Subject: Robotic lawn mower, development request

We mould housings for garden tools and want to build a complete robotic lawn mower, 30,000 a year, for several retail labels. It is for home gardens of up to 800 m², where every spot should be mown at least twice a week. The cut is 20 cm wide. Owners set the cutting height by hand, without tools, over at least 25 to 50 mm.

It works inside our buried boundary wire, climbs 35% and notices rain. It must feel a knock from any side. Blades must be at rest within 2 s of a press on stop or of the mower being lifted. EN 50636-2-107 applies. Owners hose it down, so we need IPX5.

It may weigh 8.5 kg at most and measure no more than 650 mm long, 400 mm wide and 270 mm high. People will pick it up by its bodywork, which must carry 165 N, jolt included.

The system voltage is 18 V. Our existing dock stays. It gives 20 V at 3 A through two spring pins, 28 mm apart and 123 mm above the ground. They sit on a tongue 70 mm wide and 25 mm high, centred at the same height, which enters the nose.

Our largest press takes a part of 650 x 450 mm. We have no paint line, yet each label wants its own colour on top and its own badge. Final assembly is by hand, with screwdrivers and small bench presses. Motors, cells and bearings we buy in. Owners must be able to change blades and battery with ordinary hand tools.

# The design

**What the lawn and the owner ask**

- Climbing: at 8.5 kg on 35%, the slope takes 83 N × 0.33 = 28 N. I allow 12 N for rolling in grass. At a wheel radius of 103 mm that is 40 × 0.103 / 2 = 2.1 N m per wheel.
- Area: 0.3 m/s × 0.2 m sweeps 216 m² an hour.
- Lifting: 165 N over four supports is 41 N each, but 82 N each if only two carry.
- A hard landing: 8.5 kg at 3 g on one wheel is 250 N.

**Choices that shape the machine**

| Question | Taken | Rejected | Why |
|---|---|---|---|
| Steering | two driven rear wheels, one caster | steered front axle | with a 323 mm wheelbase and 45° of lock it turns on a 323 mm radius; two driven wheels turn on the spot at the wire |
| Feeling a knock | shell that floats on springs | watching wheel current | climbing already takes 40 N of push, so the current can't tell a slope from a child |
| Cutting | disc with three swinging 35 mm blades | rigid 200 x 18 x 2 mm bar | at 2,500 rpm the bar carries about 6 J into a foot, one blade under 1 J, and the blade folds back |
| Height | screw of 45 mm lead, under one turn | 20 mm lead | 40 mm of travel would take two turns, and a dial couldn't show the height |
| Top colour | separate cover | one-piece shell | without paint, a new colour would mean remoulding the largest part |

**Wheel drives that fill the width**

Each brushless gearmotor is 98 mm long and gives 2.5 N m, 4.5 N m peak, at 28 rpm. The two lie on one line with 28 mm between them for their leads. With mounts and 46 mm wheels this makes 360 mm.

The wheel's middle stands 37.5 mm outside a 6801 bearing in the motor mount. At the cross-pin hole, the weakest section of the 10 mm shaft, the hard landing gives about 250 × 19 / 31.5 = 151 MPa, and about twice that at the hole's edge. The motors' order must name the shaft's steel: C45, quenched and tempered, yields at 490 MPa. A lip seal, an O-ring and four bonded seals under the gearbox screws close each mount. The 1 A wheel drivers match the 18 W motors.

**Cutter and height knob on one axis**

A 50 W motor gives 0.18 N m and turns the disc directly. It sits in a cup that slides on two 8 mm steel rods. The knob's screw lifts the cup's nut. The screw pushes 29 mm from the guiding rod, so with 33 mm of guiding bore it jams only above a friction of 33 / (2 × 29) = 0.57. The other bush has more play and only stops rotation.

The flight climbs at 22°, too steep to hold by friction. A sprung ball in nine notches, 5 mm of height apart, is to hold it; its spring's force isn't set yet and must be worked out for the cutter's weight in a jolt. A rubber bellows closes the gap under the chassis.

The guard has to let grass in at front and rear. Plain openings there would leave only the shell's overhang to keep feet away, so 13 teeth hang in each. They reach 9 mm below the blades, as the side skirts do. They stand 12.6 mm apart and are about 2.5 mm thick, which leaves 10 mm for the grass and stops a 12 mm finger. Each tooth takes about 23 N at its tip, so four barely stand the 87 N that the wheels push at their peak, and one that meets a stone alone gives way. The guard needs a much stronger plastic, such as PA6-GF30, and teeth about 1 mm deeper; blades and caster leave too little room to double their depth.

**A shell without wires**

Four close-wound springs carry the shell on ball studs. It floats 8 mm each way, but only 4.5 mm sideways at the tail. Two pegs standing in rings on the lid end the float, and carry magnets over Hall sensors inside. The shell rises 12 mm before it lifts the chassis, and the rear sensor sees that too. The caster's stem drops 8 mm when the nose leaves the ground, which a third sensor reads. Either lift signal drops the cutter's relay, which lays the motor on braking resistors.

The stop button moves two magnets. Each has its own channel, and either one stops the blades and brakes the wheels.

**Keeping the hose out**

Only the chassis is sealed. A 3 mm silicone cord in a 2.3 mm groove is squeezed by 23% under 16 screws. The screws stand outside the cord. A membrane lets the box breathe.

**Materials and processes**

At 30,000 a year moulds suit nearly every plastic piece. They ask for draft, even walls and rounded corners.

| Pieces | Material | Process |
|---|---|---|
| Shell, cover, knob, stop button, hinge cover, hub caps, trim rings | ASA, coloured through | injection moulding |
| Lower chassis, battery cover | PP-GF30 | injection moulding; caster bore reamed |
| Upper chassis | PC-ABS | injection moulding |
| Motor cup, nut, bridge, disc, clamp ring, motor mounts, post feet, contact holder | PA6-GF30 | injection moulding; mount seats bored |
| Height screw, post heads, ball sockets | acetal | injection moulding |
| Wheels, caster halves, blade guard | PP | injection moulding; caster halves welded |
| Battery bracket | ABS V0 | injection moulding |
| Bellows, post boots, tower cap | EPDM | rubber moulding |
| Knob cap | TPE | injection moulding |
| Blades | stainless 420 | stamped, hardened, ground |
| Caster fork; charging contacts | DC01, zinc plated; phosphor bronze, nickel plated | progressive die |
| Disc hub | aluminium 6061-T6 | turned |
| Caster stem, rain electrodes | stainless 304 | cold headed |
| Click and stop springs | stainless 304 | coiled |
| Keypad foil; display pane; battery gasket and pads | PET; PC; foam | die cut |
| Four circuit boards | FR4 | etched, reflowed |

Bought parts include the motors, a 90 Wh pack of ten 18650 cells, bearings, seals, post springs, ball studs, magnets and screws.

**Leads**

No lead crosses to the shell. The cutter's lead has a loop for its 40 mm of travel. The dock's two leads enter through a grommet in the nose and run along a side wall. The boundary coils sit on a board in the nose, away from the motors. The pack's lead is long enough to follow it out of the hatch.

**Assembly and service**

1. Build motor, cup, hub, nut, screw and bridge on the bench, and lower them onto the rods.
2. Fit posts, bellows, clamp ring and guard from below.
3. Screw in the drives from the sides, then fit contacts, caster and boards.
4. Lay the cord, close the lid, and fit the knob.
5. Add battery, hatch, wheels and disc; press the shell on last.

The owner reaches each blade by one hex-socket screw, and the battery by four hatch screws. The hub cap snaps out to give access to the wheel's screw.

**Check against the brief**

- Size: met. It is 567 x 362 x 238 mm, and about 567 x 370 x 250 mm with the shell pushed aside and lifted to its stops.
- Mass: met, 7.5 kg.
- Cut: met. The blade tips run on a 199.6 mm circle.
- Height: range met, 20 to 60 mm; the click spring that is to hold it must still be worked out.
- Slope: torque met, 2.1 against 2.5 N m. Grip on wet grass is to be tested.
- 800 m² twice a week: to be tested. The motors' ratings add up to 86 W, so a charge lasts about an hour before losses. Recharging 5 Ah at 3 A takes 1.7 h. Twelve hours a day then sweep about 960 m². The dock's 20 V brings five cells in series to at most 4 V each, so the pack won't take its full 5 Ah.
- Dock and voltage: met. The contacts are centred 28 mm apart, and their flats span 118 to 129 mm above the ground. The slot leaves the tongue at least 4 mm on every side. The pack is 18 V.
- Wire, rain and knocks: sensors are provided; their thresholds are to be tested.
- Blades at rest in 2 s, IPX5 and EN 50636-2-107: to be tested.
- Feet and hands at the guard: the teeth close front and rear as far down as the sides, but must still be made stronger. At the 60 mm cut their tips are still 51 mm above the ground, so a foot pushed under them is to be tested, and so is wet grass between them.
- 165 N on the bodywork: missed at the worst grip. Shared by four posts it is 41 N each, against an estimated 49 N for the weakest ball snap. On two posts it is 82 N, and the shell can come off. A firmer snap would make the shell harder to remove for cleaning. So before release the ball joints need a positive lock that lets the shell carry 165 N at the worst grip and can still be opened for cleaning. The post springs grip their smooth spigots by friction alone, so their hold must be checked at 82 N too. How the lock is reached under the shell is still to be worked out, and the model doesn't have it yet.
- Press: met; the shell is the largest part, 567 x 362 mm against 650 x 450 mm.
- Labels: met. The cover is held by eight screws, and the tail has a 116 x 28 mm seat for the rating label, which can also carry the badge.
- Blades and battery by hand tools: met.
- Final assembly by hand: met with screwdrivers, hex keys, spanners and bench presses, provided that the caster halves come welded and the blade inserts melted in. Who does that is still to be settled.
- Volume: the processes suit 30,000 a year. Cost: not costed.

Weak spots that stay open:

- At its stops the shell passes the wheels by only about 2 mm. Moulding tolerances and the shell's flex have to be added up, and the arches widened if these use up the gap.
- Inside the shell, the roots of the two magnet pegs and their eight ribs are still sharp, though they take the knocks. They need rounding before the mould is cut.
- The charging diode may reach about 107 °C on a hot day, an estimate to be tested against its data sheet. If that is too hot, it needs more copper around it or a MOSFET in its place.

design.py (build123d, millimetres) builds the pieces and their assembly, and ends with product, the parts list, where each made piece names the folder of its shop programs. Its other words: bodies: what moves as one, the first standing still; joins: how the copies of a body hold; joints: a tree, each at 0 in the pose drawn; holds_by: the pair that keeps a setting, or hand, or load; lifted: off the floor for this move; stops: copies that meet at the end of a range; couples: gears, screws, belts and cables; followers: pushed along until they touch; rolls: how it runs on the floor; springs: their two ends; cables: drawn only; order: each copy with the way it comes from, and how far; show: about six seconds of the product at work; along: threaded on before the wire is fixed; slings: cloth or cord fast to two bodies; yearly: how many are made in a year; spec: the ratings, loads, sizes and flows of such a product; drives: what moves each axis. Part 1 of 3:

FILE: design.py
import functools
import math
from itertools import accumulate, pairwise

from build123d import *

# The origin is on the floor under the rear axle; the nose points to -y, the mower's left to +x.

SIDES = (1, -1)
SHUT_OFF = 4  # degrees of lean where the halves of a mould shut on each other

# ---- Floating shell. Each row is one station of the left half, nose to tail: (x, y, z) on each character line.
SHELL_WALL = 3.2
SHELL_DRAFT = 1.5
SHELL_LINES = [  # waist crease, shoulder crease, seam to the cover, window rim, window lip
    [(0, -416, 148), (0, -411, 157), (0, -402, 163), (0, -254, 213), (0, -233, 203)],
    [(35, -410, 149), (35, -405, 159), (33, -398, 165), (14, -253, 213), (12, -232, 203)],
    [(68, -394, 151), (66, -390, 161), (61, -384, 168), (28, -250, 213), (24, -229, 204)],
    [(104, -363, 152), (100, -358, 163), (82, -343, 183), (41, -242, 215), (35, -223, 206)],
    [(133, -333, 153), (127, -328, 166), (103, -293, 196), (52, -227, 217), (44, -212, 209)],
    [(158, -302, 154), (150, -298, 170), (122, -246, 204), (61, -203, 219), (52, -195, 212)],
    [(167, -265, 156), (155, -262, 181), (134, -211, 207), (66, -178, 221), (56, -175, 214)],
    [(169, -205, 159), (154, -207, 195), (143, -180, 208), (68, -160, 222), (58, -159, 215)],
    [(169, -156, 163), (153, -158, 205), (149, -157, 209), (69, -148, 222), (59, -147, 215)],
    [(162, -140, 166), (156, -140, 205), (152, -139, 210), (70, -135, 223), (60, -135, 215)],
    [(161, -100, 168), (158, -100, 205), (154, -100, 212), (72, -100, 224), (62, -100, 216)],
    [(153, -40, 168), (150, -40, 194), (147, -40, 213), (72, -40, 224), (63, -40, 216)],
    [(135, 40, 168), (132, 40, 173), (128, 40, 208), (71, 15, 222), (62, 15, 215)],
    [(120, 85, 167), (117, 84, 171), (113, 83, 205), (70, 38, 221), (61, 33, 214)],
    [(105, 117, 167), (102, 115, 171), (99, 113, 207), (68, 52, 221), (59, 44, 213)],
    [(86, 135, 168), (87, 130, 171), (86, 127, 208), (62, 60, 221), (55, 51, 213)],
    [(70, 139, 199), (71, 135, 202), (70, 131, 209), (52, 62, 222), (47, 53, 213)],
    [(0, 143, 201), (0, 139, 204), (0, 135, 210), (0, 64, 223), (0, 54, 214)],
]
SHELL_CORNERS = (8, 9, 15, 16)
SKIRT_LINES = [  # outer edge of the ledge, and its root inside the wall
    [(0, -417, 72), (0, -396, 78)],
    [(42, -409, 72), (36, -388, 78)],
    [(79, -394, 72), (68, -374, 78)],
    [(110, -375, 72), (96, -355, 80)],
    [(143, -343, 73), (124, -325, 81)],
    [(170, -310, 75), (146, -297, 84)],
    [(178, -272, 84), (154, -266, 93)],
    [(178, -205, 98), (156, -205, 107)],
    [(177, -154, 110), (152, -154, 120)],
    [(179, -142, 81), (150, -140, 84)],
    [(179, -117, 80), (150, -122, 82)],
    [(0, -117, 80), (0, -122, 82)],
]
SKIRT_CORNERS = (8, 9, 10)
SKIRT_DRAFT, SKIRT_START = 4, 77
BUMPER_LINES = [  # the two wings behind the wheels: outer edge, top of the chamfer
    [(0, 99, 115), (0, 102, 122)],
    [(112, 99, 115), (111, 102, 122)],
    [(130, 116, 115), (129, 119, 122)],
    [(174, 118, 115), (165, 121, 122)],
    [(160, 136, 115), (157, 129, 122)],
    [(50, 150, 115), (50, 142, 122)],
    [(0, 151, 115), (0, 143, 122)],
]
BUMPER_START = 62
FENDER_LINES = [  # left fender, front to rear: side crease, top crease, crest beside the cover
    [(164, -108, 186), (160, -108, 204), (152, -108, 213)],
    [(167, -82, 206), (159, -82, 219), (148, -82, 224)],
    [(171, -48, 221), (159, -48, 230), (141, -48, 232)],
    [(171, -14, 226), (158, -14, 235), (135, -14, 236)],
    [(162, 20, 226), (151, 20, 234), (129, 20, 235)],
    [(146, 50, 225), (137, 50, 233), (122, 50, 234)],
]
FENDER_ARCH = [(-107, 171), (-81, 192), (-48, 213), (-14, 219), (22, 219), (56, 215)]  # (y, z)
FENDER_ARCH_X, FENDER_SKEW, ARCH_X = 137, 11, (108, 167)  # the fender's arch begins just outside its inner wall
FRONT_ARCH = [(-139, 84), (-137, 120), (-126, 150), (-109, 169)]
REAR_ARCH = [(-8, 208), (20, 208), (48, 201), (72, 173), (86, 135), (93, 100)]  # clears the lugs with the shell against any of its stops
HEM = [(-440, 64), (-394, 62), (-378, 57), (-100, 57)]  # lower edge of the skirt, (y, z)
TAIL_HEM = [(0, 108), (62, 108), (68, 101), (118, 101)]  # lower edge of the tail, (x, z)
LABEL_FIELD, LABEL_DEEP = [(50, 96), (50, 124), (78, 124), (62, 191)], 0.8  # sunk field in the tail, (x, z)
LABEL_SEAT, LABEL_Z, LABEL_SEAT_DEEP = (116, 28), 163, 1.2  # for the rating label
SIGNS, SIGN, SIGN_Z, SIGN_FRAME = 8, (15, 17), 136, 1  # a row of raised frames under it
PIP_AT, ARCH_WALL = (0, 102, 216), (122, -143.5)  # the pip on the tail; inner edge of the wall that shuts each wheel arch at the front
GRIP_X, GRIP_PITCH, GRIP_Z, GRIPS = 118, 12, 99, 4  # finger scallops under each wing
SLOT_LINES = [  # docking slot, from the middle of its sill upward: edge of the chamfer carried outward, throat
    [(0, -423, 91), (0, -409, 103)],
    [(27, -420, 91), (21, -407, 103)],
    [(47, -413, 92), (34, -403, 103)],
    [(58, -407, 101), (41, -400, 108)],
    [(80, -390, 177), (58, -384, 175)],
    [(0, -420, 200), (0, -405, 195)],
]
SLOT_CORNERS = (2, 3, 4)
SLOT_BACK = -368
SHELL_BLENDS = [  # radius, and the middles of the edges on the left that it rounds
    (5, [(165, -287, 83)]), (2.5, [(176, -294, 79)]),  # root and edge of the ledge
    (6, [(161, -294, 154), (153, -290, 172)]),  # waist and shoulder
    (5, [(172, -32, 224), (159, -34, 233)]),  # fender
    (4, [(35, 141, 200), (78, 137, 184), (116, 96, 167)]), (5, [(35, 133, 210)]),  # tail
    (4, [(111, 142, 115), (118, 134, 122)]),  # wing
    (3, [(56, -218, 218), (72, -36, 224), (26, 63, 223)]),  # window rim
    (SHELL_WALL / 2, [(137, -29, 214)]),  # root of the fender, beside the cover
]
ROOM_BLENDS = [  # the inside corners
    (7, [(162, -286, 80)]),  # keeps the wall even behind the ledge's root
    *((SHELL_WALL / 2, middles) for middles in (
        [(173, -290, 77)], [(59, -396, 126), (46, -404, 99), (21, -412, 95)],  # ledge and slot
        [(57, -219, 214), (70, -141, 219), (73, -36, 221), (26, 64, 219)],  # window rim
        [(141, -33, 231)], [(169, -32, 223)], [(152, -115, 208)],  # fender
        [(34, 138, 199), (76, 134, 182), (114, 93, 166)], [(35, 132, 207)], [(115, 70, 203)],  # tail
        [(112, 139, 114), (165, 126, 113)], [(146, 121, 119), (119, 113, 119)],  # wing
    )),
]
ARCH_BLENDS = [  # roots of the arch wall: on roof and side, and on the skirt
    (0.6, [(136, -141, 209), (157, -146, 184), (162, -145, 125), (156, -141, 185), (161, -142, 123)]),
    (1, [(177, -145, 69)]),
]

# ---- Grey cover, stations from the nose to the left tail
COVER_WALL, COVER_GAP = 3, 0.5
COVER_LINES = [  # seam, side crease, ridge, crown, window edge
    [(0, -411, 158), (0, -408, 164), (0, -400, 170), (0, -330, 202), (0, -259, 220)],
    [(30, -407, 159), (28, -404, 165), (21, -397, 171), (18, -328, 202), (15, -258, 220)],
    [(58, -390, 164), (53, -388, 173), (39, -383, 178), (35, -318, 205), (29, -255, 221)],
    [(79, -343, 181), (71, -342, 193), (54, -340, 197), (47, -294, 211), (42, -247, 222)],
    [(100, -293, 194), (90, -292, 208), (68, -290, 212), (61, -261, 219), (54, -231, 224)],
    [(120, -244, 201), (108, -243, 215), (80, -240, 221), (72, -223, 223), (64, -206, 225)],
    [(134, -199, 204), (122, -198, 220), (89, -195, 227), (79, -186, 228), (69, -177, 228)],
    [(145, -155, 206), (133, -154, 222), (94, -150, 231), (83, -147, 231), (73, -144, 230)],
    [(148, -104, 208), (137, -103, 224), (96, -100, 235), (85, -100, 234), (75, -100, 232)],
    [(138, -45, 209), (129, -45, 227), (96, -45, 237), (86, -45, 235), (76, -45, 232)],
    [(126, 25, 205), (120, 25, 226), (93, 25, 237), (84, 25, 234), (76, 25, 230)],
    [(111, 80, 202), (106, 80, 222), (89, 80, 235), (83, 80, 231), (77, 80, 226)],
    [(92, 126, 204), (91, 126, 220), (85, 126, 232), (81, 126, 228), (77, 126, 223)],
]
COVER_TAIL = [(123, 200), (121, 220), (101, 238)]  # (y, z) of the tails' end faces
COVER_BLENDS = [(6, [COVER_LINES[0][1]]), (2, [COVER_LINES[0][4]])]  # side crease and window edge
COVER_ROOM_BLENDS = [(COVER_WALL / 2, [(0, -406, 162), (0, -399, 167), (0, -262, 216)])]  # behind side crease, ridge and window edge
COVER_BROW = 140  # lower edge of the nose, over the slot
COVER_SEATS = [(42, -325, 183), (98, -200, 207), (108, -80, 212), (96, 30, 211)]  # screws from below
COVER_PILOTS = (14, 14, 17.5, 21)  # depth of each boss's hole

# ---- Bosses for thread-forming screws: outside, pilot hole, clearance hole
BOSS, PILOT, CLEAR = 7.5, 2.8, 3.9  # 3.5 screws
SMALL_BOSS, SMALL_PILOT, SMALL_CLEAR = 6, 2.3, 3.2  # 2.9 screws

# ---- Sealed chassis
TUB_PLAN = [(28, -372), (70, -292), (70, -200), (102, -100), (102, 34), (60, 40), (60, 116)]  # left half, at the rim
TUB_WALL, TUB_DRAFT, TUB_CORNER, TUB_EDGE = 3.5, 1.5, 10, 3.5
FRONT_FLOOR, REAR_FLOOR, FLOOR_STEP, RIM = 100, 72, -52, 134
RIM_FLANGE, RIM_THICK = 6, 4.3
CORD, CORD_OUT, GROOVE_W, GROOVE_DEEP = 3, 1.5, 4, 2.3
RIM_SCREWS = [(0, 17), (0, 77), (1, 66), (2, 62), (3, 58), (4, 24), (5, 56), (6, 32)]  # side of the plan, and distance along it
RIM_PEG, RIM_PEG_D, RIM_OUT, LID_FLANGE = (2, 14), 4, 8, 3
RIM_EAR, RIM_GUSSET, RIM_SLOT = [(-5, -14), (5.5, -5), (5.5, 5), (-5, 14)], 5.3, (4.1, 5.3)  # an ear's x points outward from its screw
LID_WALL, LID_TOP, DECK = 3, 162, 196
DECK_PLAN = [(30, -216), (62, -200), (62, 26), (48, 34), (48, 62)]  # the raised deck that shows in the window
VENT_AT, RAIN_AT = (80, -60), [(52, -26.5), (52, -17.5)]

# ---- Drive wheels; a wheel's own z runs outward from its inner face
AXLE_Z, WHEEL_X, WHEEL_W = 103, 134, 46
TREAD_R, RIM_BORE_R, LUGS, LUG_ROOT, LUG_TIP = 92, 88.2, 24, 4, 2.2
WEB, WHEEL_HUB_D, WHEEL_HUB_L, WHEEL_RIBS = 3.5, 18, 30, 8
WHEEL_SEAT_D, WHEEL_WASHER_T, PIN_D, PIN_L, PIN_Z, PIN_TURN = 10, 1, 4, 28, 4, 22.5
SHAFT_CONE, SHAFT_TAPPED = 20, 14  # the cone leads the shaft through its seal; M5 in its end
CAP_R, CAP_WALL, CAP_ROOT, CAP_DEEP, CAP_FADE, CAP_BOSS_R, SPOKES = 85, 2.2, 1, 9, 5, 11.5, 5
HOOKS, HOOK_START, HOOK_TURN, HOOK_BARB, HOOK_Z, HOOK_ROOT, HOOK_SLOT = 4, 22.5, 7, 0.7, 27, 40, 2
CAP_GATE_R, GATE_POCKET = 86.6, (5, 7, 0.8)  # where the cap is gated, and the pockets in the wheel's web that clear its vestige
WIDE_PETAL = [(19, 7, 4), (38, 13.5, 9), (58, 17, 12), (77, 14, 10)]  # radius, half width at the face and at the floor
FORK_PETAL = [(27, 3, 1), (45, 6.5, 2.5), (61, 13.5, 8.5), (75, 23, 17)]
PETAL_R = 80
GEAR_D, GEAR_L, DRIVE_D, DRIVE_L, GEAR_PCD, GEAR_PILOT, GEAR_SHAFT = 42, 52, 42, 46, 35, 20, 12
MOUNT_X, MOUNT_T, MOUNT_SCREW, MOUNT_NOSE, MOUNT_L = 112, 4, 21, 27, 18
MOUNT_BEARING_Z, MOUNT_SEAL_Z, MOUNT_RING = 5, 10.5, (45, 2)
BEARING_SEAT, SEAL_SEAT = 20.95, 21.9  # bored for a 6801 bearing and a 12 x 22 x 7 seal
SEAL_WASHER_T = 1

# ---- Cutter; heights of the parts that rise with the blades count from the blades, the others from the floor
CUTTER_Y, CUT_HEIGHT, CUT_RANGE = -168, 40, (20, 60)
BLADES, BLADE_R, BLADE_L, BLADE_W, BLADE_T, BLADE_HEEL, BLADE_HOLE, BLADE_BEVEL = 3, 72, 35, 18, 0.61, 7.5, 6.2, 15
DISC_R, DISC_Z, DISC_T = 82, 1, 3
BLADE_CORNER, BLADE_LAND = 1, 0.05
INSERT_HOLE, INSERT_L, INSERT_BOSS = 5.6, 8, 12.5  # for an M4 heat-set insert, 6.3 over its knurl
HUB_Z, HUB_D, HUB_FLANGE, HUB_BOSS_D, HUB_L, HUB_PILOT, HUB_PILOT_L, HUB_PCD, HUB_SET_Z = 7, 40, 6, 20, 15, 14, 2.5, 30, 10.5
CUTTER_SHAFT, CUTTER_FLAT, CUTTER_MOTOR_D, CUTTER_MOTOR_L, CUTTER_PCD, CUTTER_PILOT = 8, 3.5, 42, 44, 32, 16
PILOT_RING, PILOT_SEAT = (CUTTER_PILOT, 1.5), (20.2, 1.15)  # O-ring: bore and cord; its seat: diameter and depth
CUP_Z, CUP_FLOOR, CUP_TOP, CUP_R, CUP_WALL, CUP_STEP_R = 23, 3, 92, 34, 2.5, 29
GUARD_R, GUARD_WALL, GUARD_HEM, GUARD_SCREW_R, GUARD_SCREWS = 108, 2.5, 5, 25.5, 6
GUARD_SKIRT, SKIRT_ENDS = -9, (68, 90)  # the side skirts reach below the blades; their ends ramp up between these lengths
COMB, COMB_PITCH, COMB_R, COMB_T = 13, 7, 103, 2.4  # teeth at front and at rear: count, degrees apart, radius of their inner edge, thickness
FLOOR_HOLE_R, BELLOWS_R, BELLOWS_WALL, BELLOWS_LIP, FOLDS = 39, (37, 47), 1, 1.5, 3
BELLOWS_FLANGE, CLAMP_R, CLAMP_SCREW_R, CLAMP_T, CLAMP_SCREWS = 53, (49, 56), 58.5, 4, 8
BEAD, BEAD_ROUND, BEAD_SEAT = 3, 1.3, 2.3  # the sealing bead at each end of the bellows, and the height that it is squeezed to
NUT_Z, NUT_H, NUT_R, NUT_SCREW_R = 110, 15, 23, 41
ROD_X, ROD_D, ROD_L, ROD_Z, ROD_SOCKET_Z, ROD_PRESS, GUIDE_L = 47, 8, 90, 101.5, 110, 0.06, 34
GUIDE_BORES = (8.5, 8.2)  # the right one guides; the left one only keeps the nut from turning
LEAD, FLIGHT_T, FLIGHT_R, DRUM_R, FLIGHT_TURN, TOOTH_TURN, TOOTH_PLAY = 45, 3.5, 21, 14, 350, 15, 0.2
FLIGHT_ROOT, TOOTH_R, TOOTH_GAP = 1.3, 15.4, 1.3  # the teeth stand clear of the radius at the flight's root, and so many degrees apart
TOOTH_AT, FLIGHT_Z = 180, CUT_HEIGHT + NUT_Z + NUT_H / 2  # the flight lifts the nut on the side of the guiding rod
DRUM_Z, SPINDLE_D, SPINDLE_FLATS, SPINDLE_TOP, SPINDLE_GROOVE = 131.5, 14, 11, 208, (12, 1.35)  # groove for DIN 6799 12
BRIDGE_Z, BRIDGE_T, BRIDGE_W, BRIDGE_CAP_D, SPINDLE_SEAT = 185.5, 2.5, 29, 12, (16.7, 2.4)

# ---- Height knob
KNOB_D, KNOB_Z, KNOB_H, KNOB_FOOT, KNOB_WALL, LOBES = 66, 197, 22, 2.8, 2, 6
CLICKS, CLICK_TURN, CLICK_R, BALL_D, CLICK_DEEP, POINTER_R, POINTER_TURN, POINTER_H = 9, 40, 19, 5, 0.9, 38, 14, 4

# ---- Caster
STEM_Y, TRAIL, CASTER_R, CASTER_W, DROP = -343, 20, 40, 44, 8
FORK_T, FORK_GAP, FORK_TOP, FORK_BEND, FORK_HALF, FORK_EYE = 2.28, 50, 92, 2.5, 14, 11
FORK_STEM_HOLE, FORK_AXLE_HOLE = 6.2, 8.2
STEM_THREAD, STEM_TAIL, STEM_NECK, STEM_PLAY, CLIP_GROOVE = 6, 11, 1.2, 0.1, (6, 0.8)  # M6; groove for DIN 6799 6
STEM_D, STEM_TOP, STEM_COLLAR, STEM_FLATS, TOWER_D, TOWER_TOP, BUSH_D, BUSH_L = 8, 139, 14, 12, 16, 126, 10, 7.5
TOWER_CAP_Z, TOWER_CAP_BORE, TOWER_CAP_WALL = 118, 15.4, 1.5
CASTER_SEAT, WELD_BITE = 13, 0.3  # the shear joint's tongue is larger than its step by what the weld melts

# ---- Shell posts
POSTS = [(100, -262, FRONT_FLOOR, 0), (93, 72, REAR_FLOOR, 74)]  # x, y, floor, heading of the foot
FOOT_ARM, FOOT_HEEL, FOOT_SPREAD, FOOT_T, FOOT_RIB = 52, 14, 10, 4, 8
POST_SPRING_D, POST_WIRE, POST_SPRING, POST_COLLAR, POST_TOP, BOOT_GRIP = 20, 2.5, (5, 55), 22, 60, 0.55
SPIGOT_D, SPIGOT_L = 15.4, 10  # the spring's end coils are screwed over it
STUD_RISE, POST_BALL = 13, 10
POST_BALL_Z = POST_TOP + STUD_RISE
SOCKET_D, SOCKET_THROAT, SOCKET_SLIT, BARB_Z, SOCKET_ROOF = 16, 8.5, 2.4, -2.8, (5, 8)  # heights count from the ball's centre
SOCKET_TAPER = 3  # degrees; the fingers narrow toward their barbs
SLEEVE_BORE, SLEEVE_TOP, WELL_D, SOCKET_WASHER = 8, 16, 12, (11, 3.7, 0.8)  # each socket's stem slides in a sleeve of the shell
LIFT = 12  # the shell rises this far before it carries the chassis
SOCKET_TOP = SLEEVE_TOP + LIFT
# Two pegs of the shell carry magnets and stand in rings on the lid, which end its float and its yaw
FLOAT, FEELER_Z, RING_TOP, RING_WALL, RING_ROOT = 8, 165, 180, 3, 1
FEELER_Y, TAIL_FEELER_Y = -290, 90
FEELERS = [(FEELER_Y, 12, (8, 4), FLOAT, 200), (TAIL_FEELER_Y, 24, (20, 3), 4.5, 212)]  # y, diameter, magnet, sideways float, foot of its ribs

# ---- Controls
PANEL_Y, PANEL_W, PANEL_L, FOIL_T = -87, 92, 68, 0.25
KEYS, POWER_KEY, KEY_HOLE = [(x, -104) for x in (-30, -10, 10, 30)], (-35, -76), 15
DISPLAY_Y, DISPLAY_W, DISPLAY_L, PANE_T = -76, 44, 18, 1
STOP_Z, STOP_WALL, STOP_ROOT, STOP_PIVOT_Y, STOP_SHAFT, STOP_TURN = 202, 2.2, 0.8, 39, 4.4, 4.2
STOP_PLAN = [(38, -42, 23, STOP_Z), (37.5, -41, 22.5, 210), (26, -26, 16, 231)]  # half width, front, rear, height
STOP_SCOOP = (40, 19.2, 214)  # finger scoop in the rear face: width, depth and floor
STOP_CREASES = [(21, 0, 225), (23, -3, 225)]  # middles of the inside corners beside the sunk field, over the wall and under it
STOP_SPRING_Y, STOP_SPRING_TOP, STOP_RIB_X, SADDLE_X, HINGE_SCREW_X = -2, 214, 12, 24, 36
STOP_MAGNET_AT, STOP_MAGNET = (14, -24), (6, 10)  # one each side, longer than the gap to the deck, so that neither can drop out

# ---- Battery, boards and contacts
PACK_Y, PACK_Z, PACK, CELL = 74, 74, (93, 38, 68), 18.6
HATCH_SCREWS, HOOD_SCREW_Y, HOOD_EAR_Z, HOOD_WALL = (32, 30), 30, 87, 2
MAIN_AT, MAIN_SIZE, MAIN_HOLES = (0, -72, 118), (176, 88), [(x, y) for x in (-82, 0, 82) for y in (-38, 38)]
NOSE_AT, NOSE_SIZE, NOSE_HOLES = (0, -310, 143), (66, 80), [(-22, -22), (22, -22), (-27, 34), (27, 34)]
PANEL_AT, PANEL_SIZE, PANEL_HOLES = (0, -64, 185.4), (92, 104), [(x, y) for x in (-41, 41) for y in (-46, 6, 46)]
TAIL_AT, TAIL_SIZE, TAIL_HOLES = (0, 96, 151.4), (44, 26), [(-17, 0), (17, 0)]
BOARD_T = 1.6
PLUGS = {  # board, place on it, turn, series, ways in a row; those of the small boards hang under them
    "battery": (MAIN_AT, (17, 35), 0, "VH", 3), "charge": (MAIN_AT, (80, -18), 90, "VH", 2),
    "left": (MAIN_AT, (48, 37), 0, "XH", 8), "right": (MAIN_AT, (-48, 37), 0, "XH", 8), "cutter": (MAIN_AT, (-19, 37), 0, "Micro-Fit", 4),
    "nose": (MAIN_AT, (-52, -37), 0, "XH", 6), "panel": (MAIN_AT, (-80, 16), 90, "XH", 9),
    "nose board": (NOSE_AT, (-10, 34), 0, "XH", 6),
    "panel board": (PANEL_AT, (-29, 20), 90, "XH", 9), "rain": (PANEL_AT, (26, 24), 90, "XH", 2), "tail": (PANEL_AT, (-38, 24), 90, "XH", 4),
    "tail board": (TAIL_AT, (0, 8), 0, "XH", 4),
}
PLUG_SERIES = {"XH": (2.5, 5.8, 10), "VH": (3.96, 8.5, 16), "Micro-Fit": (3, 8.3, 17.6)}  # pitch, depth, mated height
LOOM_CLIPS, LOOM_Z = [(58, -222), (72, -138)], 118
CONTACT_X, CONTACT_Y, CONTACT_Z, CONTACT_T, CONTACT_W = 14, -379.5, 116, 0.61, 12
CONTACT_TAB, CONTACT_LEG, CONTACT_BEND, CONTACT_INNER = 3.4, 13, 1.9, 6.8
HOLDER_SCREWS, HOLDER_FOOT, HOLDER_W, HOLDER_TOP, GROMMET_Z, LEAD_X = (17, -357), 4, 44, 129, 112, 1.4


def slope(degrees):
    return math.tan(math.radians(degrees))


def spans(line, corners):
    return [line[a:b + 1] for a, b in pairwise((0, *corners, len(line) - 1))]


def mirrored(line):
    return [Vector(-p.X, p.Y, p.Z) for p in line]


def lines_of(rows):
    return [[Vector(p) for p in line] for line in zip(*rows)]


def plumb(line, z, lean):
    """The line carried down or up to the level z, leaning to the right of its run by so many degrees."""
    out = []
    for k, p in enumerate(line):
        before, after = p - line[max(k - 1, 0)], line[min(k + 1, len(line) - 1)] - p
        a, b = [Vector(v.Y, -v.X).normalized() if v.length else None for v in (before, after)]
        if p.X == 0 and not (a and b):
            way = Vector(0, math.copysign(1, (a or b).Y))
        else:
            a, b = a or b, b or a
            way = (a + b) / max(1 + a.dot(b), 0.7)
        out.append(Vector(p.X, p.Y, z) + way * slope(lean) * abs(p.Z - z))
    return out


def inset(lines, wall):
    """The character lines of the inner face: each band between two lines moves inward by the wall."""
    out = []
    for i, line in enumerate(lines):
        out.append([])
        for k, p in enumerate(line):
            runs = [(line[b] - line[a]).normalized() for a, b in ((k - 1, k), (k, k + 1)) if a >= 0 and b < len(line)]
            run = Vector(runs[0].X) if p.X == 0 else sum(runs, Vector())
            bands = [lines[b][k] - lines[a][k] for a, b in ((i - 1, i), (i, i + 1)) if a >= 0 and b < len(lines)]
            a, b = [run.cross(band).normalized() for band in (bands[0], bands[-1])]
            out[-1].append(p - (a + b) * wall / max(1 + a.dot(b), 0.6))
    return out


def levelled(line, **fixed):
    return [Vector(fixed.get("x", p.X), fixed.get("y", p.Y), fixed.get("z", p.Z)) for p in line]


def curve(points, steps):
    """A spline through the points, which crosses the middle plane squarely."""
    if len(points) == 2 and points[0].X and points[1].X:
        return Edge.make_line(*points)
    ways = [(points[1] - points[0]) / (steps[1] - steps[0]), (points[-1] - points[-2]) / (steps[-1] - steps[-2])]
    ways = [Vector(way.X) if p.X == 0 else way for way, p in zip(ways, (points[0], points[-1]))]
    return Edge.make_spline(points, ways, parameters=steps, scale=False)


def paces(lines):
    """Spline parameters that all lines of a body share."""
    return [0, *accumulate(sum((line[k + 1] - line[k]).length for line in lines) ** 0.8 for k in range(len(lines[0]) - 1))]


def ringed(lines, corners, steps):
    """A body through closed rings, each a half line and its mirror image; the first and last are flat."""
    rings = []
    for line in lines:
        half = [curve(points, t) for points, t in zip(spans(line, corners), spans(steps, corners))]
        rings.append(Wire(half + [e.mirror(Plane.YZ) for e in reversed(half)]))
    return Solid.make_loft(rings, ruled=True)


def swept(lines, steps, crown=None):
    """A body whose faces run between open lines, with flat ends; the line numbered crown rounds its band."""
    edges = [curve(line, steps) for line in lines]
    creases = [k for k in range(len(lines)) if k != crown]
    faces = []
    for a, b in pairwise([*creases, 0]):
        through = [edges[k] for k in ((a, crown, b) if b == a + 2 else (a, b))]
        faces += Shell.make_loft([Wire([e]) for e in through], ruled=len(through) == 2).faces()
    rims = [e for f in faces for e in f.edges() if abs(e.bounding_box().size.Y) < 1e-3]
    return Solid(Shell(faces + [Face(w) for w in Wire.combine(rims, 1e-4)])).fix()


def outline(corners):
    """A closed face through corners; a list among them is a smooth run, and a third number is a corner's radius."""
    runs = [[Vector(p[:2]) for p in (item if isinstance(item, list) else [item])] for item in corners]
    edges = []
    for run, following in pairwise([*runs, runs[0]]):
        edges += [Edge.make_spline(run)] if len(run) > 1 else []
        edges += [Edge.make_line(run[-1], following[0])] if run[-1] != following[0] else []
    face = Face(Wire(edges))
    for *corner, radius in (item for item in corners if isinstance(item, tuple) and len(item) == 3):
        face = face.fillet_2d(radius, [face.vertices().sort_by_distance(corner)[0]])
    return face


def across(corners, x0, x1):
    """A prism along x on an outline of (y, z)."""
    return Solid.extrude(Plane.YZ.offset(x0) * outline(corners), (x1 - x0, 0, 0))


def lengthwise(corners, y0, y1):
    """A prism along y on an outline of (x, z)."""
    return Solid.extrude(Plane.XZ.offset(-y0) * outline(corners), (0, y1 - y0, 0))


def whole(half):
    """Corners of the left half, followed by their mirror images."""
    return [*half, *((-x, *rest) for x, *rest in reversed(half) if x)]


def both(shape):
    return [shape, shape.mirror(Plane.YZ)]


def blended(body, blends):
    """The body with the listed edges rounded, on both sides."""
    for radius, middles in blends:
        body = body.fillet(radius, [min(body.edges(), key=lambda edge: (edge @ 0.5 - Vector(p)).length) for p in whole(middles)])
    return body


def level_edges(body, z):
    """The edges of a body that lie at the height z."""
    return ShapeList(edge for edge in body.edges() if all(abs((edge @ t).Z - z) < 1e-3 for t in (0, 0.5, 1)))


def rims(body, z):
    """The closed runs of edges at the height z, the longest first."""
    return [wire.edges() for wire in sorted(Wire.combine(level_edges(body, z)), key=lambda wire: -wire.length)]


def slab(x, y, z):
    return Solid.make_box(abs(x[1] - x[0]), abs(y[1] - y[0]), abs(z[1] - z[0]), Plane((min(x), min(y), min(z))))


@functools.cache
def hull(wall):
    """The shell's main body with the well of its window; with a wall, the room inside it."""
    lines = lines_of(SHELL_LINES)
    steps = paces(lines[:3])
    foot, *lines = inset([plumb(lines[0], 40, SHELL_DRAFT), *lines], wall)
    if wall:
        lines[-1] = [lip + (lip - rim) * 0.4 for rim, lip in zip(*lines[-2:])]
        last = [Vector(p.X / 2, p.Y * 0.75 - 22, 222) for p in lines[-1]]
    else:
        last = plumb(lines[-1], 185, -3)
    return ringed([levelled(foot, z=40 - wall), *lines, last], SHELL_CORNERS, steps)


@functools.cache
def skirt(wall):
    lines = lines_of(SKIRT_LINES)
    foot, edge, root = inset([plumb(lines[0], 42, SKIRT_DRAFT), *lines], wall)
    body = ringed([levelled(foot, z=42 - wall), edge, root, plumb(root, 125, -3)], SKIRT_CORNERS, paces(lines))
    start = SKIRT_START + wall
    return body.cut(lengthwise(whole([(start - 4, 30), (start + 10, 130)]), -450, -50)).solids()


@functools.cache
def bumper(wall):
    edge, top = lines_of(BUMPER_LINES)
    foot, edge, top, _ = inset([plumb(edge, 80, 3), edge, top, plumb(top, top[0].Z + 0.01, -89.9)], wall)
    z = BUMPER_LINES[0][1][2] - wall
    body = ringed([levelled(foot, z=80 - wall), edge, levelled(top, z=z)], (1, 2, 3, 4, 5), paces([edge]))
    start = BUMPER_START + wall
    return body.cut(lengthwise(whole([(start - 4, 70), (start + 2, 130)]), 60, 180)).solids()


@functools.cache
def fender(wall):
    side, top, crest = lines_of(FENDER_LINES)
    steps = paces([top])
    root = [Vector(p.X - slope(2) * (p.Z - 150), p.Y, 150) for p in crest]
    foot = [Vector(p.X + slope(2) * (p.Z - 150), p.Y, 150) for p in side]
    lines = [[Vector(q.X, p.Y, q.Z) for p, q in zip(a, b)] for a, b in zip([foot, side, top, crest, root], inset([foot, side, top, crest, root], wall))]
    front, rear = side[0].Y + 1 + wall, side[-1].Y - 1 - wall
    ends = across([(front, 140), (front + 3, 250), (rear - 22, 250), (rear - 2, 225.5), (rear, 140)], 100, 200)
    return both((swept(lines, steps) & ends).solid())


@functools.cache
def slot(wall):
    """The docking slot with its chamfered frame; with a wall, the frame's back."""
    mouth, throat = lines_of(SLOT_LINES)
    steps = paces([mouth])
    if wall:
        mouth, throat = inset([mouth, throat], wall)
        throat = [t + (t - m) * 0.35 for m, t in zip(mouth, throat)]
    back = [Vector(p.X * 0.8, SLOT_BACK - 6, p.Z + 12) for p in throat] if wall else [Vector(p.X, SLOT_BACK, p.Z) for p in throat]
    return ringed([levelled(mouth, y=-440), mouth, throat, back], SLOT_CORNERS, steps)


@functools.cache
def below_shell():
    """All that lies under the shell's lower edge, wheel arches included."""
    front = across([(-440, 20), *HEM, (-100, 20)], -230, 230)
    arch = across([(-141, 20), FRONT_ARCH, (-60, 196), REAR_ARCH, (96, 20)], 0, 230) & lengthwise([(ARCH_X[0] - 1, 10), (ARCH_X[1] + 2, 10), (ARCH_X[1] - 4, 250), (ARCH_X[0] + 2, 250)], -200, 200)
    beyond = lengthwise([(-5, 10), (140, 10), (140, 250), (1, 250)], -200, 200).moved(Location((FENDER_ARCH_X, 0), FENDER_SKEW))
    outer = across([(-110, 20), FENDER_ARCH, (62, 20)], 100, 230) & beyond
    with BuildSketch(Plane.XZ.offset(-50)) as edge:
        with BuildLine():
            Polyline((230, GRIP_Z + 2), (230, 20), (0, 20), *TAIL_HEM)
            for k in range(GRIPS):
                x = GRIP_X + k * GRIP_PITCH
                ThreePointArc((x, GRIP_Z + 2), (x + GRIP_PITCH / 2, GRIP_Z - 1), (x + GRIP_PITCH, GRIP_Z + 2))
            x += GRIP_PITCH
            Polyline((x, GRIP_Z + 2), (x + 1, GRIP_Z + 8), (x + 4, GRIP_Z + 8), (x + 5, GRIP_Z - 3), (200, GRIP_Z - 3), (230, GRIP_Z + 2))
        make_face()
        mirror(about=Plane.YZ)
    tail = Solid.extrude(edge.sketch.face(), (0, 140, 0))
    return front.fuse(*both(arch), *both(outer), tail, slab((-230, 230), (-440, 190), (10, 45))).clean()


@functools.cache
def shell_outside():
    return blended(hull(0).fuse(*skirt(0), *bumper(0), *fender(0)).cut(slot(0)), SHELL_BLENDS)


@functools.cache
def shell_room():
    return blended(hull(SHELL_WALL).fuse(*skirt(SHELL_WALL), *bumper(SHELL_WALL), *fender(SHELL_WALL)).cut(slot(SHELL_WALL)), ROOM_BLENDS)


@functools.cache
def cover_body(wall):
    """The grey cover as one solid, carried down into the shell; with a wall, the room inside it."""
    lines = lines_of(COVER_LINES)
    steps = paces(lines)
    steps = [-t for t in reversed(steps[1:])] + steps
    lines = inset([plumb(lines[0], 125, 2), *lines, plumb(lines[-1], 125, -2)], wall)
    lines[0], lines[-1] = levelled(lines[0], z=125 - wall), levelled(lines[-1], z=125 - wall)
    for line in lines:
        line[-1] = Vector(line[-1].X, COVER_LINES[-1][0][1], line[-1].Z)
    body = swept([mirrored(line[:0:-1]) + line for line in lines], steps, crown=4)
    tail = [(y - wall, z - wall / 3) for y, z in COVER_TAIL]
    body = body.cut(across([(tail[0][0] + 2, 100), *tail[1:], (tail[2][0], 260), (160, 260), (160, 100)], -150, 150)).solid()
    return blended(body, COVER_ROOM_BLENDS if wall else COVER_BLENDS)


@functools.cache
def cover_seat():
    """What the cover stands on: the shell's top, the sides of the slot and the brow."""
    top = hull(0).moved(Location((0, 0, COVER_GAP))).cut(slot(0).moved(Location((0, 0, 2))))
    return top.fuse(slab((-230, 230), (-440, 190), (100, COVER_BROW)), slab((-230, 230), (105, 190), (100, COVER_TAIL[0][1] + 8)))


def section(corners):
    """A half section of (r, z), to revolve about z."""
    return Plane.XZ * outline(corners)


def peg(d, root, tip, draft=1.0):
    """A drafted post or cored hole on the z axis: d across at its tip, wider toward its root."""
    return Solid.revolve(section([(0, root), (d / 2 + slope(draft) * abs(tip - root), root), (d / 2, tip), (0, tip)]), 360, Axis.Z)


def pilot(mouth, floor, d=PILOT):
    """A cored hole for a thread-forming screw."""
    return peg(d - 0.1, mouth, floor, 0.6)


def boss(root, tip, d=BOSS, hole=PILOT, depth=None):
    """A screw boss with its cored pilot hole, which has a lead-in."""
    way = math.copysign(1, root - tip)
    floor = tip + way * (depth or abs(root - tip) - 0.3)
    corners = [(0, root), (d / 2 + slope(0.7) * abs(tip - root), root), (d / 2, tip), (hole / 2 + 0.4, tip), (hole / 2, tip + way * 0.5), (hole / 2 - slope(0.6) * abs(floor - tip), floor), (0, floor)]
    return Solid.revolve(section(corners), 360, Axis.Z)


def plan(corners, radius, z=0.0, grow=0.0):
    """A level outline with round corners, listed anticlockwise, and grown outward."""
    points, arcs = [Vector(*p, z) for p in corners], []
    for before, p, after in zip([points[-1], *points], points, [*points[1:], points[0]]):
        a, b = (p - before).normalized(), (after - p).normalized()
        turn = math.atan2(a.cross(b).Z, a.dot(b))
        na, nb = Vector(a.Y, -a.X), Vector(b.Y, -b.X)
        side = math.copysign(1, turn)
        r = max(radius + side * grow, 0.5)
        centre = p + (na + nb) * (grow - side * r) / (1 + na.dot(nb))
        arcs.append([centre + n * side * r for n in (na, (na + nb).normalized(), nb)])
    edges = []
    for arc, following in pairwise([*arcs, arcs[0]]):
        edges += [Edge.make_three_point_arc(*arc), Edge.make_line(arc[2], following[0])]
    return Face(Wire(edges))


def drafted(corners, radius, z0, z1, draft=1.0, grow=0.0):
    """The two ends of a drafted prism, to loft: the outline at z0, narrowing toward z1."""
    return [plan(corners, radius, z0, grow), plan(corners, radius, z1, grow - slope(draft) * abs(z1 - z0))]


def oblong(width, length, x=0.0, y=0.0):
    return [(x + width / 2 * i, y + length / 2 * j) for i, j in ((1, -1), (1, 1), (-1, 1), (-1, -1))]


def polar(r, degrees, z=0.0):
    return Vector(r * math.cos(math.radians(degrees)), r * math.sin(math.radians(degrees)), z)


def winding(profile, start, end):
    """A body wound about z from one angle to another; profile(angle) gives its corners (r, z)."""
    count = max(4, round((end - start) / 10))
    angles = [start + (end - start) * k / count for k in range(count + 1)]
    return Solid.make_loft([section(profile(a)).outer_wire().rotate(Axis.Z, a) for a in angles])


def rib(r0, r1, root, tip0, tip1, thick=1.6, draft=0.7):
    """A drafted rib along x from r0 to r1, which stands on the level root."""
    ends = [[(r + way * slope(draft) * abs(z - root), s * (thick / 2 + slope(draft) * abs(tip - z)), z) for s, z in ((1, root), (1, tip), (-1, tip), (-1, root))] for r, way, tip in ((r0, 1, tip0), (r1, -1, tip1))]
    return Solid.make_loft([Wire.make_polygon(end) for end in ends], ruled=True)


POST_PLACES = [Location((s * x, y, z), (0, 0, heading if s > 0 else 180 - heading)) for x, y, z, heading in POSTS for s in SIDES]
FOOT_SCREWS = [(place * Location((-FOOT_ARM, s * FOOT_SPREAD, 0))).position for place in POST_PLACES for s in SIDES]
HATCH_PLACES = [(x, y, REAR_FLOOR) for x, y in oblong(2 * HATCH_SCREWS[0], 2 * HATCH_SCREWS[1], y=PACK_Y)]
HOLDER_PLACES = [(x, y, FRONT_FLOOR) for x, y in whole([HOLDER_SCREWS])]
ROD_PLACES = [(s * ROD_X, CUTTER_Y) for s in SIDES]
AXLES = [Location(Plane((0, 0, AXLE_Z), x_dir=(0, 0, -1), z_dir=(s, 0, 0))) for s in SIDES]
MOUNT_HOLES = oblong(2 * MOUNT_SCREW, 2 * MOUNT_SCREW)
CLICK_ANGLES = [-90 + CLICK_TURN * (k - CLICKS // 2) for k in range(CLICKS)]


def on_board(at, holes):
    return [(at[0] + x, at[1] + y) for x, y in holes]


def on_rim(side, along):
    """A place outside one side of the seal face, and its mirror image; their x points outward."""
    start, end = [Vector(*p, RIM) for p in whole(TUB_PLAN)[side:side + 2]]
    run = (end - start).normalized()
    out = Vector(run.Y, -run.X)
    p = start + run * along + out * RIM_OUT
    return [Location(Plane((s * p.X, p.Y, RIM), x_dir=(s * out.X, out.Y, 0), z_dir=(0, 0, 1))) for s in SIDES]


def tapered(corners, radius, z0, z1, draft):
    """A drafted prism: the outline at z0, narrowing toward z1."""
    return Solid.make_loft([end.outer_wire() for end in drafted(corners, radius, z0, z1, draft)], ruled=True)


def slotted(width, length, root, tip):
    """A cored slot along y: width by length at its tip, wider toward its root."""
    return tapered(oblong(width, length), width / 2 - 0.1, tip, root, -1)


RIM_PLACES, PEG_PLACES = [place for screw in RIM_SCREWS for place in on_rim(*screw)], on_rim(*RIM_PEG)
CLAMP_PLACES = [polar(CLAMP_SCREW_R, 360 * (k + 0.5) / CLAMP_SCREWS, FRONT_FLOOR) + (0, CUTTER_Y, 0) for k in range(CLAMP_SCREWS)]
WELLS = [(place.position.X, place.position.Y, place.position.Z + POST_BALL_Z + SLEEVE_TOP) for place in POST_PLACES]


# ---- Shell and cover

@functools.cache
def shell_hollow():
    """The room under the shell, less the sleeves for the ball sockets, the magnet pegs, the wells for the cover's screws and the arch walls."""
    with BuildPart() as room:
        add(shell_room())
        for x, y, floor in WELLS:
            mouth, r, well = floor - SLEEVE_TOP + SOCKET_ROOF[1], SLEEVE_BORE / 2, WELL_D / 2 + 2.2
            tube = [(r + 0.5, mouth), (r + 2.9, mouth), (r + 3, floor - 2.5), (well, floor - 2.5), (well + slope(0.6) * (230 - floor), 230), (0, 230), (0, floor), (r, floor), (r + 0.08, mouth + 0.5)]
            with Locations((x, y)):
                add(Solid.revolve(section(tube), 360, Axis.Z), mode=Mode.SUBTRACT)
            fillet(room.edges(Select.NEW), SHELL_WALL / 2)
        for y, d, (magnet_d, magnet_l), _, foot in FEELERS:
            r, seat, ledge = d / 2, magnet_d / 2, FEELER_Z + magnet_l
            with Locations((0, y)):
                add(Solid.revolve(section([(seat + 0.1, FEELER_Z), (r, FEELER_Z), (r + 0.65, 225), (seat - 1.4, 225), (seat - 0.8, ledge), (seat + 0.05, ledge)]), 360, Axis.Z), mode=Mode.SUBTRACT)
                with PolarLocations(0, 4, start_angle=45):
                    add(rib(r - 1, r + 12, foot + 12, RING_TOP + 2, foot, 1.8), mode=Mode.SUBTRACT)
        with Locations(*whole(COVER_SEATS)):
            add(peg(BOSS + 6, 25, -2.5, 2), mode=Mode.SUBTRACT)
        fillet(room.edges(Select.NEW), SHELL_WALL / 2)
        (x, y), hem = ARCH_WALL, HEM[-1][1]
        add(both(tapered(oblong(60, 1.6, x + 30, y), 0.6, hem, 215, -0.52)), mode=Mode.SUBTRACT)
    return blended(room.part, ARCH_BLENDS)


@functools.cache
def shell_face():
    """The shell's outside with the sunk field of its tail, and the wells for the screws of the cover and of the ball sockets."""
    pitch = SIGN[0] + SIGN_FRAME
    with BuildSketch() as field:
        add(plan(whole(LABEL_FIELD), 5))
        with Locations((0, SIGN_Z)):
            Rectangle(SIGNS * pitch + SIGN_FRAME, SIGN[1] + 2 * SIGN_FRAME, mode=Mode.SUBTRACT)
            with GridLocations(pitch, 0, SIGNS, 1):
                Rectangle(*SIGN)
    sunk = [*((part, LABEL_DEEP) for part in field.faces()), (plan(oblong(*LABEL_SEAT, y=LABEL_Z), 1.5), LABEL_SEAT_DEEP)]
    with BuildPart() as face:
        add(shell_outside())
        add([Solid.extrude(Plane.XZ.offset(-125) * part, (0, 30, 0)) - hull(0).moved(Location((0, -deep, 0))) for part, deep in sunk], mode=Mode.SUBTRACT)
        with Locations(PIP_AT):
            add(peg(2, -1.5, 0.7, 20))
        with Locations(*whole(COVER_SEATS)):
            add(peg(BOSS + 1, 25, 0, 2), mode=Mode.SUBTRACT)
            add(peg(CLEAR, 1, -3), mode=Mode.SUBTRACT)
        with Locations(*WELLS):  # they lie under the cover
            add(peg(WELL_D, 65, 0, 0.6), mode=Mode.SUBTRACT)
    return face.part


def make_shell():
    with BuildPart() as shell:
        add(shell_face())
        add(below_shell(), mode=Mode.SUBTRACT)
        add(shell_hollow(), mode=Mode.SUBTRACT)
    return shell.part


@functools.cache
def cover_hollow():
    """The room under the cover, less its screw bosses."""
    with BuildPart() as room:
        add(cover_body(COVER_WALL))
        for seat, depth in zip(COVER_SEATS, COVER_PILOTS):
            with Locations(*whole([seat])):
                add(boss(30, 0, BOSS - 0.5, depth=depth), mode=Mode.SUBTRACT)
    return room.part


@functools.cache
def cover_bed():
    """The cover's seat with the wells that its bosses enter."""
    with BuildPart() as bed:
        add(cover_seat())
        with Locations(*whole(COVER_SEATS)):
            add(peg(BOSS + 2, 25, -1, 2), mode=Mode.SUBTRACT)
    return bed.part


def make_top_cover():
    with BuildPart() as cover:
        add(cover_body(0))
        add(cover_hollow(), mode=Mode.SUBTRACT)
        add(cover_bed(), mode=Mode.SUBTRACT)
    return cover.part


# ---- Chassis

@functools.cache
def tub_body(wall):
    """The lower chassis as a solid; with a wall, the room inside it."""
    with BuildPart() as body:
        loft(drafted(whole(TUB_PLAN), TUB_CORNER, RIM, REAR_FLOOR + wall, TUB_DRAFT, -wall), ruled=True)
        step = FLOOR_STEP + wall
        add(across([(-400, 50), (step + 4, 50), (step - 1, FRONT_FLOOR + wall, TUB_WALL / 2 + wall), (-400, FRONT_FLOOR + wall)], -150, 150), mode=Mode.SUBTRACT)
        sides = [face for face in body.faces() if abs(face.normal_at().Z) < 1.5 * slope(TUB_DRAFT)]
        floor = [edge for face in body.faces() if face not in sides and face.center().Z < RIM - 1 for edge in face.edges()]
        fillet([edge for edge in floor if floor.count(edge) == 1] + level_edges(body, REAR_FLOOR + wall).sort_by(Axis.Y)[:1], TUB_WALL / 2 if wall else TUB_EDGE)
    return body.part

def make_lower_chassis():
    front, rear = FRONT_FLOOR + TUB_WALL, REAR_FLOOR + TUB_WALL
    with BuildPart() as tub:
        add(tub_body(0))
        loft(drafted(whole(TUB_PLAN), TUB_CORNER, RIM, RIM - RIM_THICK, 2, RIM_FLANGE), ruled=True)
        fillet(rims(tub, RIM - RIM_THICK)[1], TUB_WALL / 2)
        # ears for the rim screws, their bosses tied to the wall, and for the two pegs that locate the lid
        with Locations(*RIM_PLACES, *PEG_PLACES):
            add(tapered(RIM_EAR, 3, 0, -RIM_THICK, 2))
        with Locations(*RIM_PLACES):
            add(peg(BOSS, -1, -13))
            add(rib(-RIM_OUT - 2, -2.5, -1, -17, -12, 2.2))
            add(pilot(0, -11.5), mode=Mode.SUBTRACT)
        with Locations(*PEG_PLACES):
            r = RIM_PEG_D / 2
            add(Solid.revolve(section([(0, 0), (r, 0), (r - 0.03, LID_FLANGE), (r - 0.9, LID_FLANGE + 2.5), (0, LID_FLANGE + 2.5)]), 360, Axis.Z))
        # collars and bosses for the motor mounts
        wall_x = TUB_PLAN[3][0] - 3
        with Locations(*AXLES):
            add(peg(GEAR_D + 9, wall_x, MOUNT_X))
            with PolarLocations(GEAR_D / 2 + 5, 4, start_angle=45):
                add(peg(5, wall_x, MOUNT_X))
            with Locations(*MOUNT_HOLES):
                add(peg(BOSS, wall_x, MOUNT_X))
                add(pilot(MOUNT_X, MOUNT_X - 10), mode=Mode.SUBTRACT)
            add(peg(GEAR_D + 0.4, MOUNT_X, wall_x - 4, 0.7), mode=Mode.SUBTRACT)
        add(tub_body(TUB_WALL), mode=Mode.SUBTRACT)
        # seal groove
        with BuildPart(mode=Mode.SUBTRACT):
            loft(drafted(whole(TUB_PLAN), TUB_CORNER, RIM, RIM - GROOVE_DEEP, 2, CORD_OUT + GROOVE_W / 2), ruled=True)
            loft(drafted(whole(TUB_PLAN), TUB_CORNER, RIM, RIM - GROOVE_DEEP, -2, CORD_OUT - GROOVE_W / 2), ruled=True, mode=Mode.SUBTRACT)
        # cutter opening, guide rod sockets and floor ribs
        with Locations((0, CUTTER_Y)):
            add(peg(2 * FLOOR_HOLE_R, front + 1, FRONT_FLOOR - 1), mode=Mode.SUBTRACT)
        with Locations(*ROD_PLACES):
            r, top = (ROD_D - ROD_PRESS) / 2, ROD_SOCKET_Z
            add(Solid.revolve(section([(r, front - 1), (6.8, front - 1), (6.7, top), (r + 0.5, top), (r, top - 0.8)]), 360, Axis.Z))
            add(peg(2 * r, front + 1, ROD_Z, 0), mode=Mode.SUBTRACT)
        for y, half in ((-232, 67.5), (-120, 93)):
            with Locations((0, y)):
                add(rib(-half, half, front - 1, front + 8, front + 8, 1.8))
        with Locations(*[(x + s * 3.4, y) for x, y in whole(LOOM_CLIPS) for s in SIDES]):
            add(rib(-3, 3, front - 1, LOOM_Z + 5, LOOM_Z + 5, 1.6).rotate(Axis.Z, 90))
        # caster tower; its bore is reamed 10 H7 for the bushes
        with Locations((0, STEM_Y)):
            add(peg(TOWER_D, front - 1, TOWER_TOP).rotate(Axis.Z, 90))
            with PolarLocations(0, 2, start_angle=90):
                add(rib(6.2, 18, front - 1, TOWER_CAP_Z - 0.5, front + 3))
            r = BUSH_D / 2
            add(Solid.revolve(section([(0, FRONT_FLOOR), (r + 0.4, FRONT_FLOOR), (r, FRONT_FLOOR + 0.6), (r, TOWER_TOP - 0.6), (r + 0.4, TOWER_TOP), (0, TOWER_TOP)]), 360, Axis.Z), mode=Mode.SUBTRACT)
        # battery opening, and the blind bosses that are screwed from below
        loft(drafted(oblong(PACK[0] + 4, PACK[1] + 4, y=PACK_Y), 6, rear + 1, REAR_FLOOR - 1), ruled=True, mode=Mode.SUBTRACT)
        with Locations(*FOOT_SCREWS, *HATCH_PLACES, *HOLDER_PLACES, *CLAMP_PLACES):
            add(peg(BOSS, 2, 13))
            add(pilot(0, 11), mode=Mode.SUBTRACT)
        with Locations(*[(0, PACK_Y + s * HOOD_SCREW_Y) for s in SIDES]):
            add(boss(rear - 1, HOOD_EAR_Z, depth=11.5))
        # board posts; the tall ones are cored from below
        for at, holes in ((MAIN_AT, MAIN_HOLES), (NOSE_AT, NOSE_HOLES)):
            for x, y in on_board(at, holes):
                floor = rear if y > FLOOR_STEP else front
                with Locations((x, y)):
                    tall = at[2] - floor > 20
                    add(boss(floor - 1, at[2], SMALL_BOSS + 0.5, SMALL_PILOT, 10 if tall else None))
                    if tall:
                        add(peg(3.2, floor - TUB_WALL, at[2] - 12, 0.6), mode=Mode.SUBTRACT)
        with Locations(Location((0, TUB_PLAN[0][1], GROMMET_Z), (90, 0, 0))):
            add(peg(8, 1, -5), mode=Mode.SUBTRACT)
    return tub.part


def float_ring(width, length):
    """Stands on the lid round one of the shell's pegs, with buttresses at its sides and a slit that drains it."""
    root, r = LID_TOP - 1, width / 2
    with BuildPart() as ring:
        extrude(plan(oblong(width, length), r - 0.2, root, RING_WALL + RING_ROOT + 0.1), LID_TOP - root, dir=(0, 0, 1))
        loft(drafted(oblong(width, length), r - 0.2, root, RING_TOP, 0.75, RING_WALL), ruled=True)
        loft(drafted(oblong(width, length), r - 0.2, LID_TOP, RING_TOP, -0.75), ruled=True, mode=Mode.SUBTRACT)
        fillet([edge for rim in rims(ring, LID_TOP)[1:] for edge in rim], RING_ROOT)
        with PolarLocations(0, 2):
            add(rib(r + 1.5, r + 13, root, RING_TOP - 0.5, LID_TOP + 0.5, 2))
        add(rib(0, length, RING_TOP + 1, LID_TOP, LID_TOP, 2).rotate(Axis.Z, 45), mode=Mode.SUBTRACT)
    return ring.part


def make_upper_chassis():
    under = DECK - LID_WALL
    with BuildPart() as lid:
        loft(drafted(whole(TUB_PLAN), TUB_CORNER, RIM, RIM + LID_FLANGE, 2, RIM_FLANGE), ruled=True)
        loft(drafted(whole(TUB_PLAN), TUB_CORNER, RIM + 1, LID_TOP, 2), ruled=True)
        loft(drafted(whole(DECK_PLAN), 8, DECK, LID_TOP - 1, -4), ruled=True)
        fillet(rims(lid, RIM + LID_FLANGE)[1] + rims(lid, LID_TOP)[1], LID_WALL / 2)
        fillet(rims(lid, LID_TOP)[0], LID_WALL)
        with Locations(*RIM_PLACES, *PEG_PLACES):
            add(tapered(RIM_EAR, 3, 0, LID_FLANGE, 2))
        with Locations(*RIM_PLACES), Locations(*[(0, s * RIM_GUSSET) for s in SIDES]):
            add(rib(-RIM_OUT - 1.5, 2.5, 1, LID_FLANGE + 13, LID_FLANGE + 0.5))
        # a hole and a cross slot locate the lid on its pegs; the screws' slots let it grow lengthwise from there
        with Locations(*[place.position for place in RIM_PLACES]):
            add(slotted(*RIM_SLOT, LID_FLANGE, 0), mode=Mode.SUBTRACT)
        with Locations(PEG_PLACES[0].position):
            add(peg(RIM_PEG_D + 0.15, LID_FLANGE, 0), mode=Mode.SUBTRACT)
        with Locations(PEG_PLACES[1].position):
            add(slotted(RIM_PEG_D + 0.15, RIM_SLOT[1], LID_FLANGE, 0).rotate(Axis.Z, 90), mode=Mode.SUBTRACT)
        with BuildPart(mode=Mode.SUBTRACT) as room:
            loft(drafted(whole(TUB_PLAN), TUB_CORNER, RIM - 1, LID_TOP - LID_WALL, 2, -LID_WALL), ruled=True)
            loft(drafted(whole(DECK_PLAN), 8, under, LID_TOP - 4, -4, -LID_WALL + 0.2), ruled=True)
            fillet(rims(room, LID_TOP - LID_WALL)[0] + level_edges(room, under), LID_WALL / 2)
            fillet(rims(room, LID_TOP - LID_WALL)[1], LID_WALL)
        for y, d, _, sideways, _ in FEELERS:
            with Locations((0, y)):
                add(float_ring(d + 2 * sideways, d + 2 * FLOAT))
        # knob spindle bearing with its lead-in and O-ring seat, clicks, end stop and the dial's ticks
        with Locations((0, CUTTER_Y)):
            r, low, seat, floor = SPINDLE_D / 2 + 0.1, under - 3, SPINDLE_SEAT[0] / 2, DECK - SPINDLE_SEAT[1]
            add(peg(SPINDLE_D + 8, under + 1, low))
            add(Solid.revolve(section([(0, low), (r + 1, low), (r, low + 1), (r, floor), (seat, floor), (seat + 0.03, DECK - 0.4), (seat + 0.3, DECK), (0, DECK)]), 360, Axis.Z), mode=Mode.SUBTRACT)
            with Locations(*[polar(CLICK_R, a, DECK + BALL_D / 2 - CLICK_DEEP) for a in CLICK_ANGLES]):
                Sphere(BALL_D / 2, mode=Mode.SUBTRACT)
            with Locations(*[Location(polar(POINTER_R + 3.5, a, DECK), (0, 0, a)) for a in CLICK_ANGLES]):
                Box(5, 1.2, 0.8, mode=Mode.SUBTRACT)
            add(sector(KNOB_D / 2 + 2.6, POINTER_R, 90, 360 - CLICK_TURN * (CLICKS - 1) - POINTER_TURN, DECK - 1, KNOB_Z + POINTER_H))
        with Locations(*ROD_PLACES):  # flared cups that take the caps of the height bridge
            r, low = BRIDGE_CAP_D / 2 + 0.15, under - 4
            add(Solid.revolve(section([(r, under + 1), (r + 2.3, under + 1), (r + 2.2, low), (r + 1.4, low), (r + 0.05, low + 2)]), 360, Axis.Z))
        # keypad recess, key holes, display window and the bosses of the panel and tail boards
        extrude(plan(oblong(PANEL_W + 0.6, PANEL_L + 0.6, y=PANEL_Y), 6.3, DECK), FOIL_T, dir=(0, 0, -1), mode=Mode.SUBTRACT)
        extrude(plan(oblong(DISPLAY_W + 6.4, DISPLAY_L + 6.4, y=DISPLAY_Y), 2.2, DECK), FOIL_T + PANE_T, dir=(0, 0, -1), mode=Mode.SUBTRACT)
        extrude(plan(oblong(DISPLAY_W, DISPLAY_L, y=DISPLAY_Y), 1, DECK), 4, dir=(0, 0, -1), mode=Mode.SUBTRACT)
        with Locations(*KEYS, POWER_KEY):
            add(peg(KEY_HOLE, DECK, under - 1), mode=Mode.SUBTRACT)
        for at, holes, roof in ((PANEL_AT, PANEL_HOLES, under), (TAIL_AT, TAIL_HOLES, LID_TOP - LID_WALL)):
            with Locations(*on_board(at, holes)):
                add(peg(SMALL_BOSS, roof + 0.5, at[2] + BOARD_T))
                add(pilot(at[2] + BOARD_T, roof + 1.2, SMALL_PILOT), mode=Mode.SUBTRACT)
        # stop button: plinth, spring peg, saddles and the bosses of the hinge cover
        half, nose, tail, _ = STOP_PLAN[0]
        plinth = oblong(2 * half - 9, tail - nose - 14, y=(nose + tail) / 2 - 1)
        with BuildPart():
            loft(drafted(plinth, 3, DECK - 1, STOP_Z + 1, 2), ruled=True)
            loft(drafted(plinth, 3, DECK - 1, STOP_Z + 1, -2, -1.5), ruled=True, mode=Mode.SUBTRACT)
        fillet(lid.edges(Select.NEW), 0.75)
        add(lengthwise(whole([(2.1, DECK), (2.3, STOP_Z + 2)]), 0, tail), mode=Mode.SUBTRACT)  # drain
        with Locations((0, STOP_SPRING_Y)):
            add(boss(DECK - 1, DECK + 4, 7.6, 4.6, 4))
        for s in SIDES:
            loft(drafted(oblong(4, 11, s * SADDLE_X, STOP_PIVOT_Y), 0.8, DECK - 1, STOP_Z), ruled=True)
            with Locations((s * HINGE_SCREW_X, STOP_PIVOT_Y)):
                add(boss(DECK - 1, STOP_Z, SMALL_BOSS + 1, SMALL_PILOT, 6.8))
                add(peg(SMALL_PILOT - 0.1, DECK, DECK - 0.8, 0), mode=Mode.SUBTRACT)
        with Locations((0, STOP_PIVOT_Y, STOP_Z)):
            Cylinder(STOP_SHAFT / 2 + 0.15, 2 * SADDLE_X + 8, rotation=(0, 90, 0), mode=Mode.SUBTRACT)
        with Locations(*RAIN_AT):
            add(peg(7, under + 1, under - 3))
            add(peg(3.1, DECK, under - 3, 0), mode=Mode.SUBTRACT)
        with Locations(VENT_AT):
            add(peg(4, LID_TOP, LID_TOP - 4), mode=Mode.SUBTRACT)
    return lid.part


def make_keypad_foil():
    with BuildPart() as foil:
        extrude(plan(oblong(PANEL_W, PANEL_L), 6), FOIL_T, dir=(0, 0, 1))
        extrude(plan(oblong(DISPLAY_W, DISPLAY_L, y=DISPLAY_Y - PANEL_Y), 2), FOIL_T, dir=(0, 0, 1), mode=Mode.SUBTRACT)
    return foil.part


def make_display_pane():
    with BuildPart() as pane:
        extrude(plan(oblong(DISPLAY_W + 6, DISPLAY_L + 6), 2), PANE_T, dir=(0, 0, 1))
    return pane.part
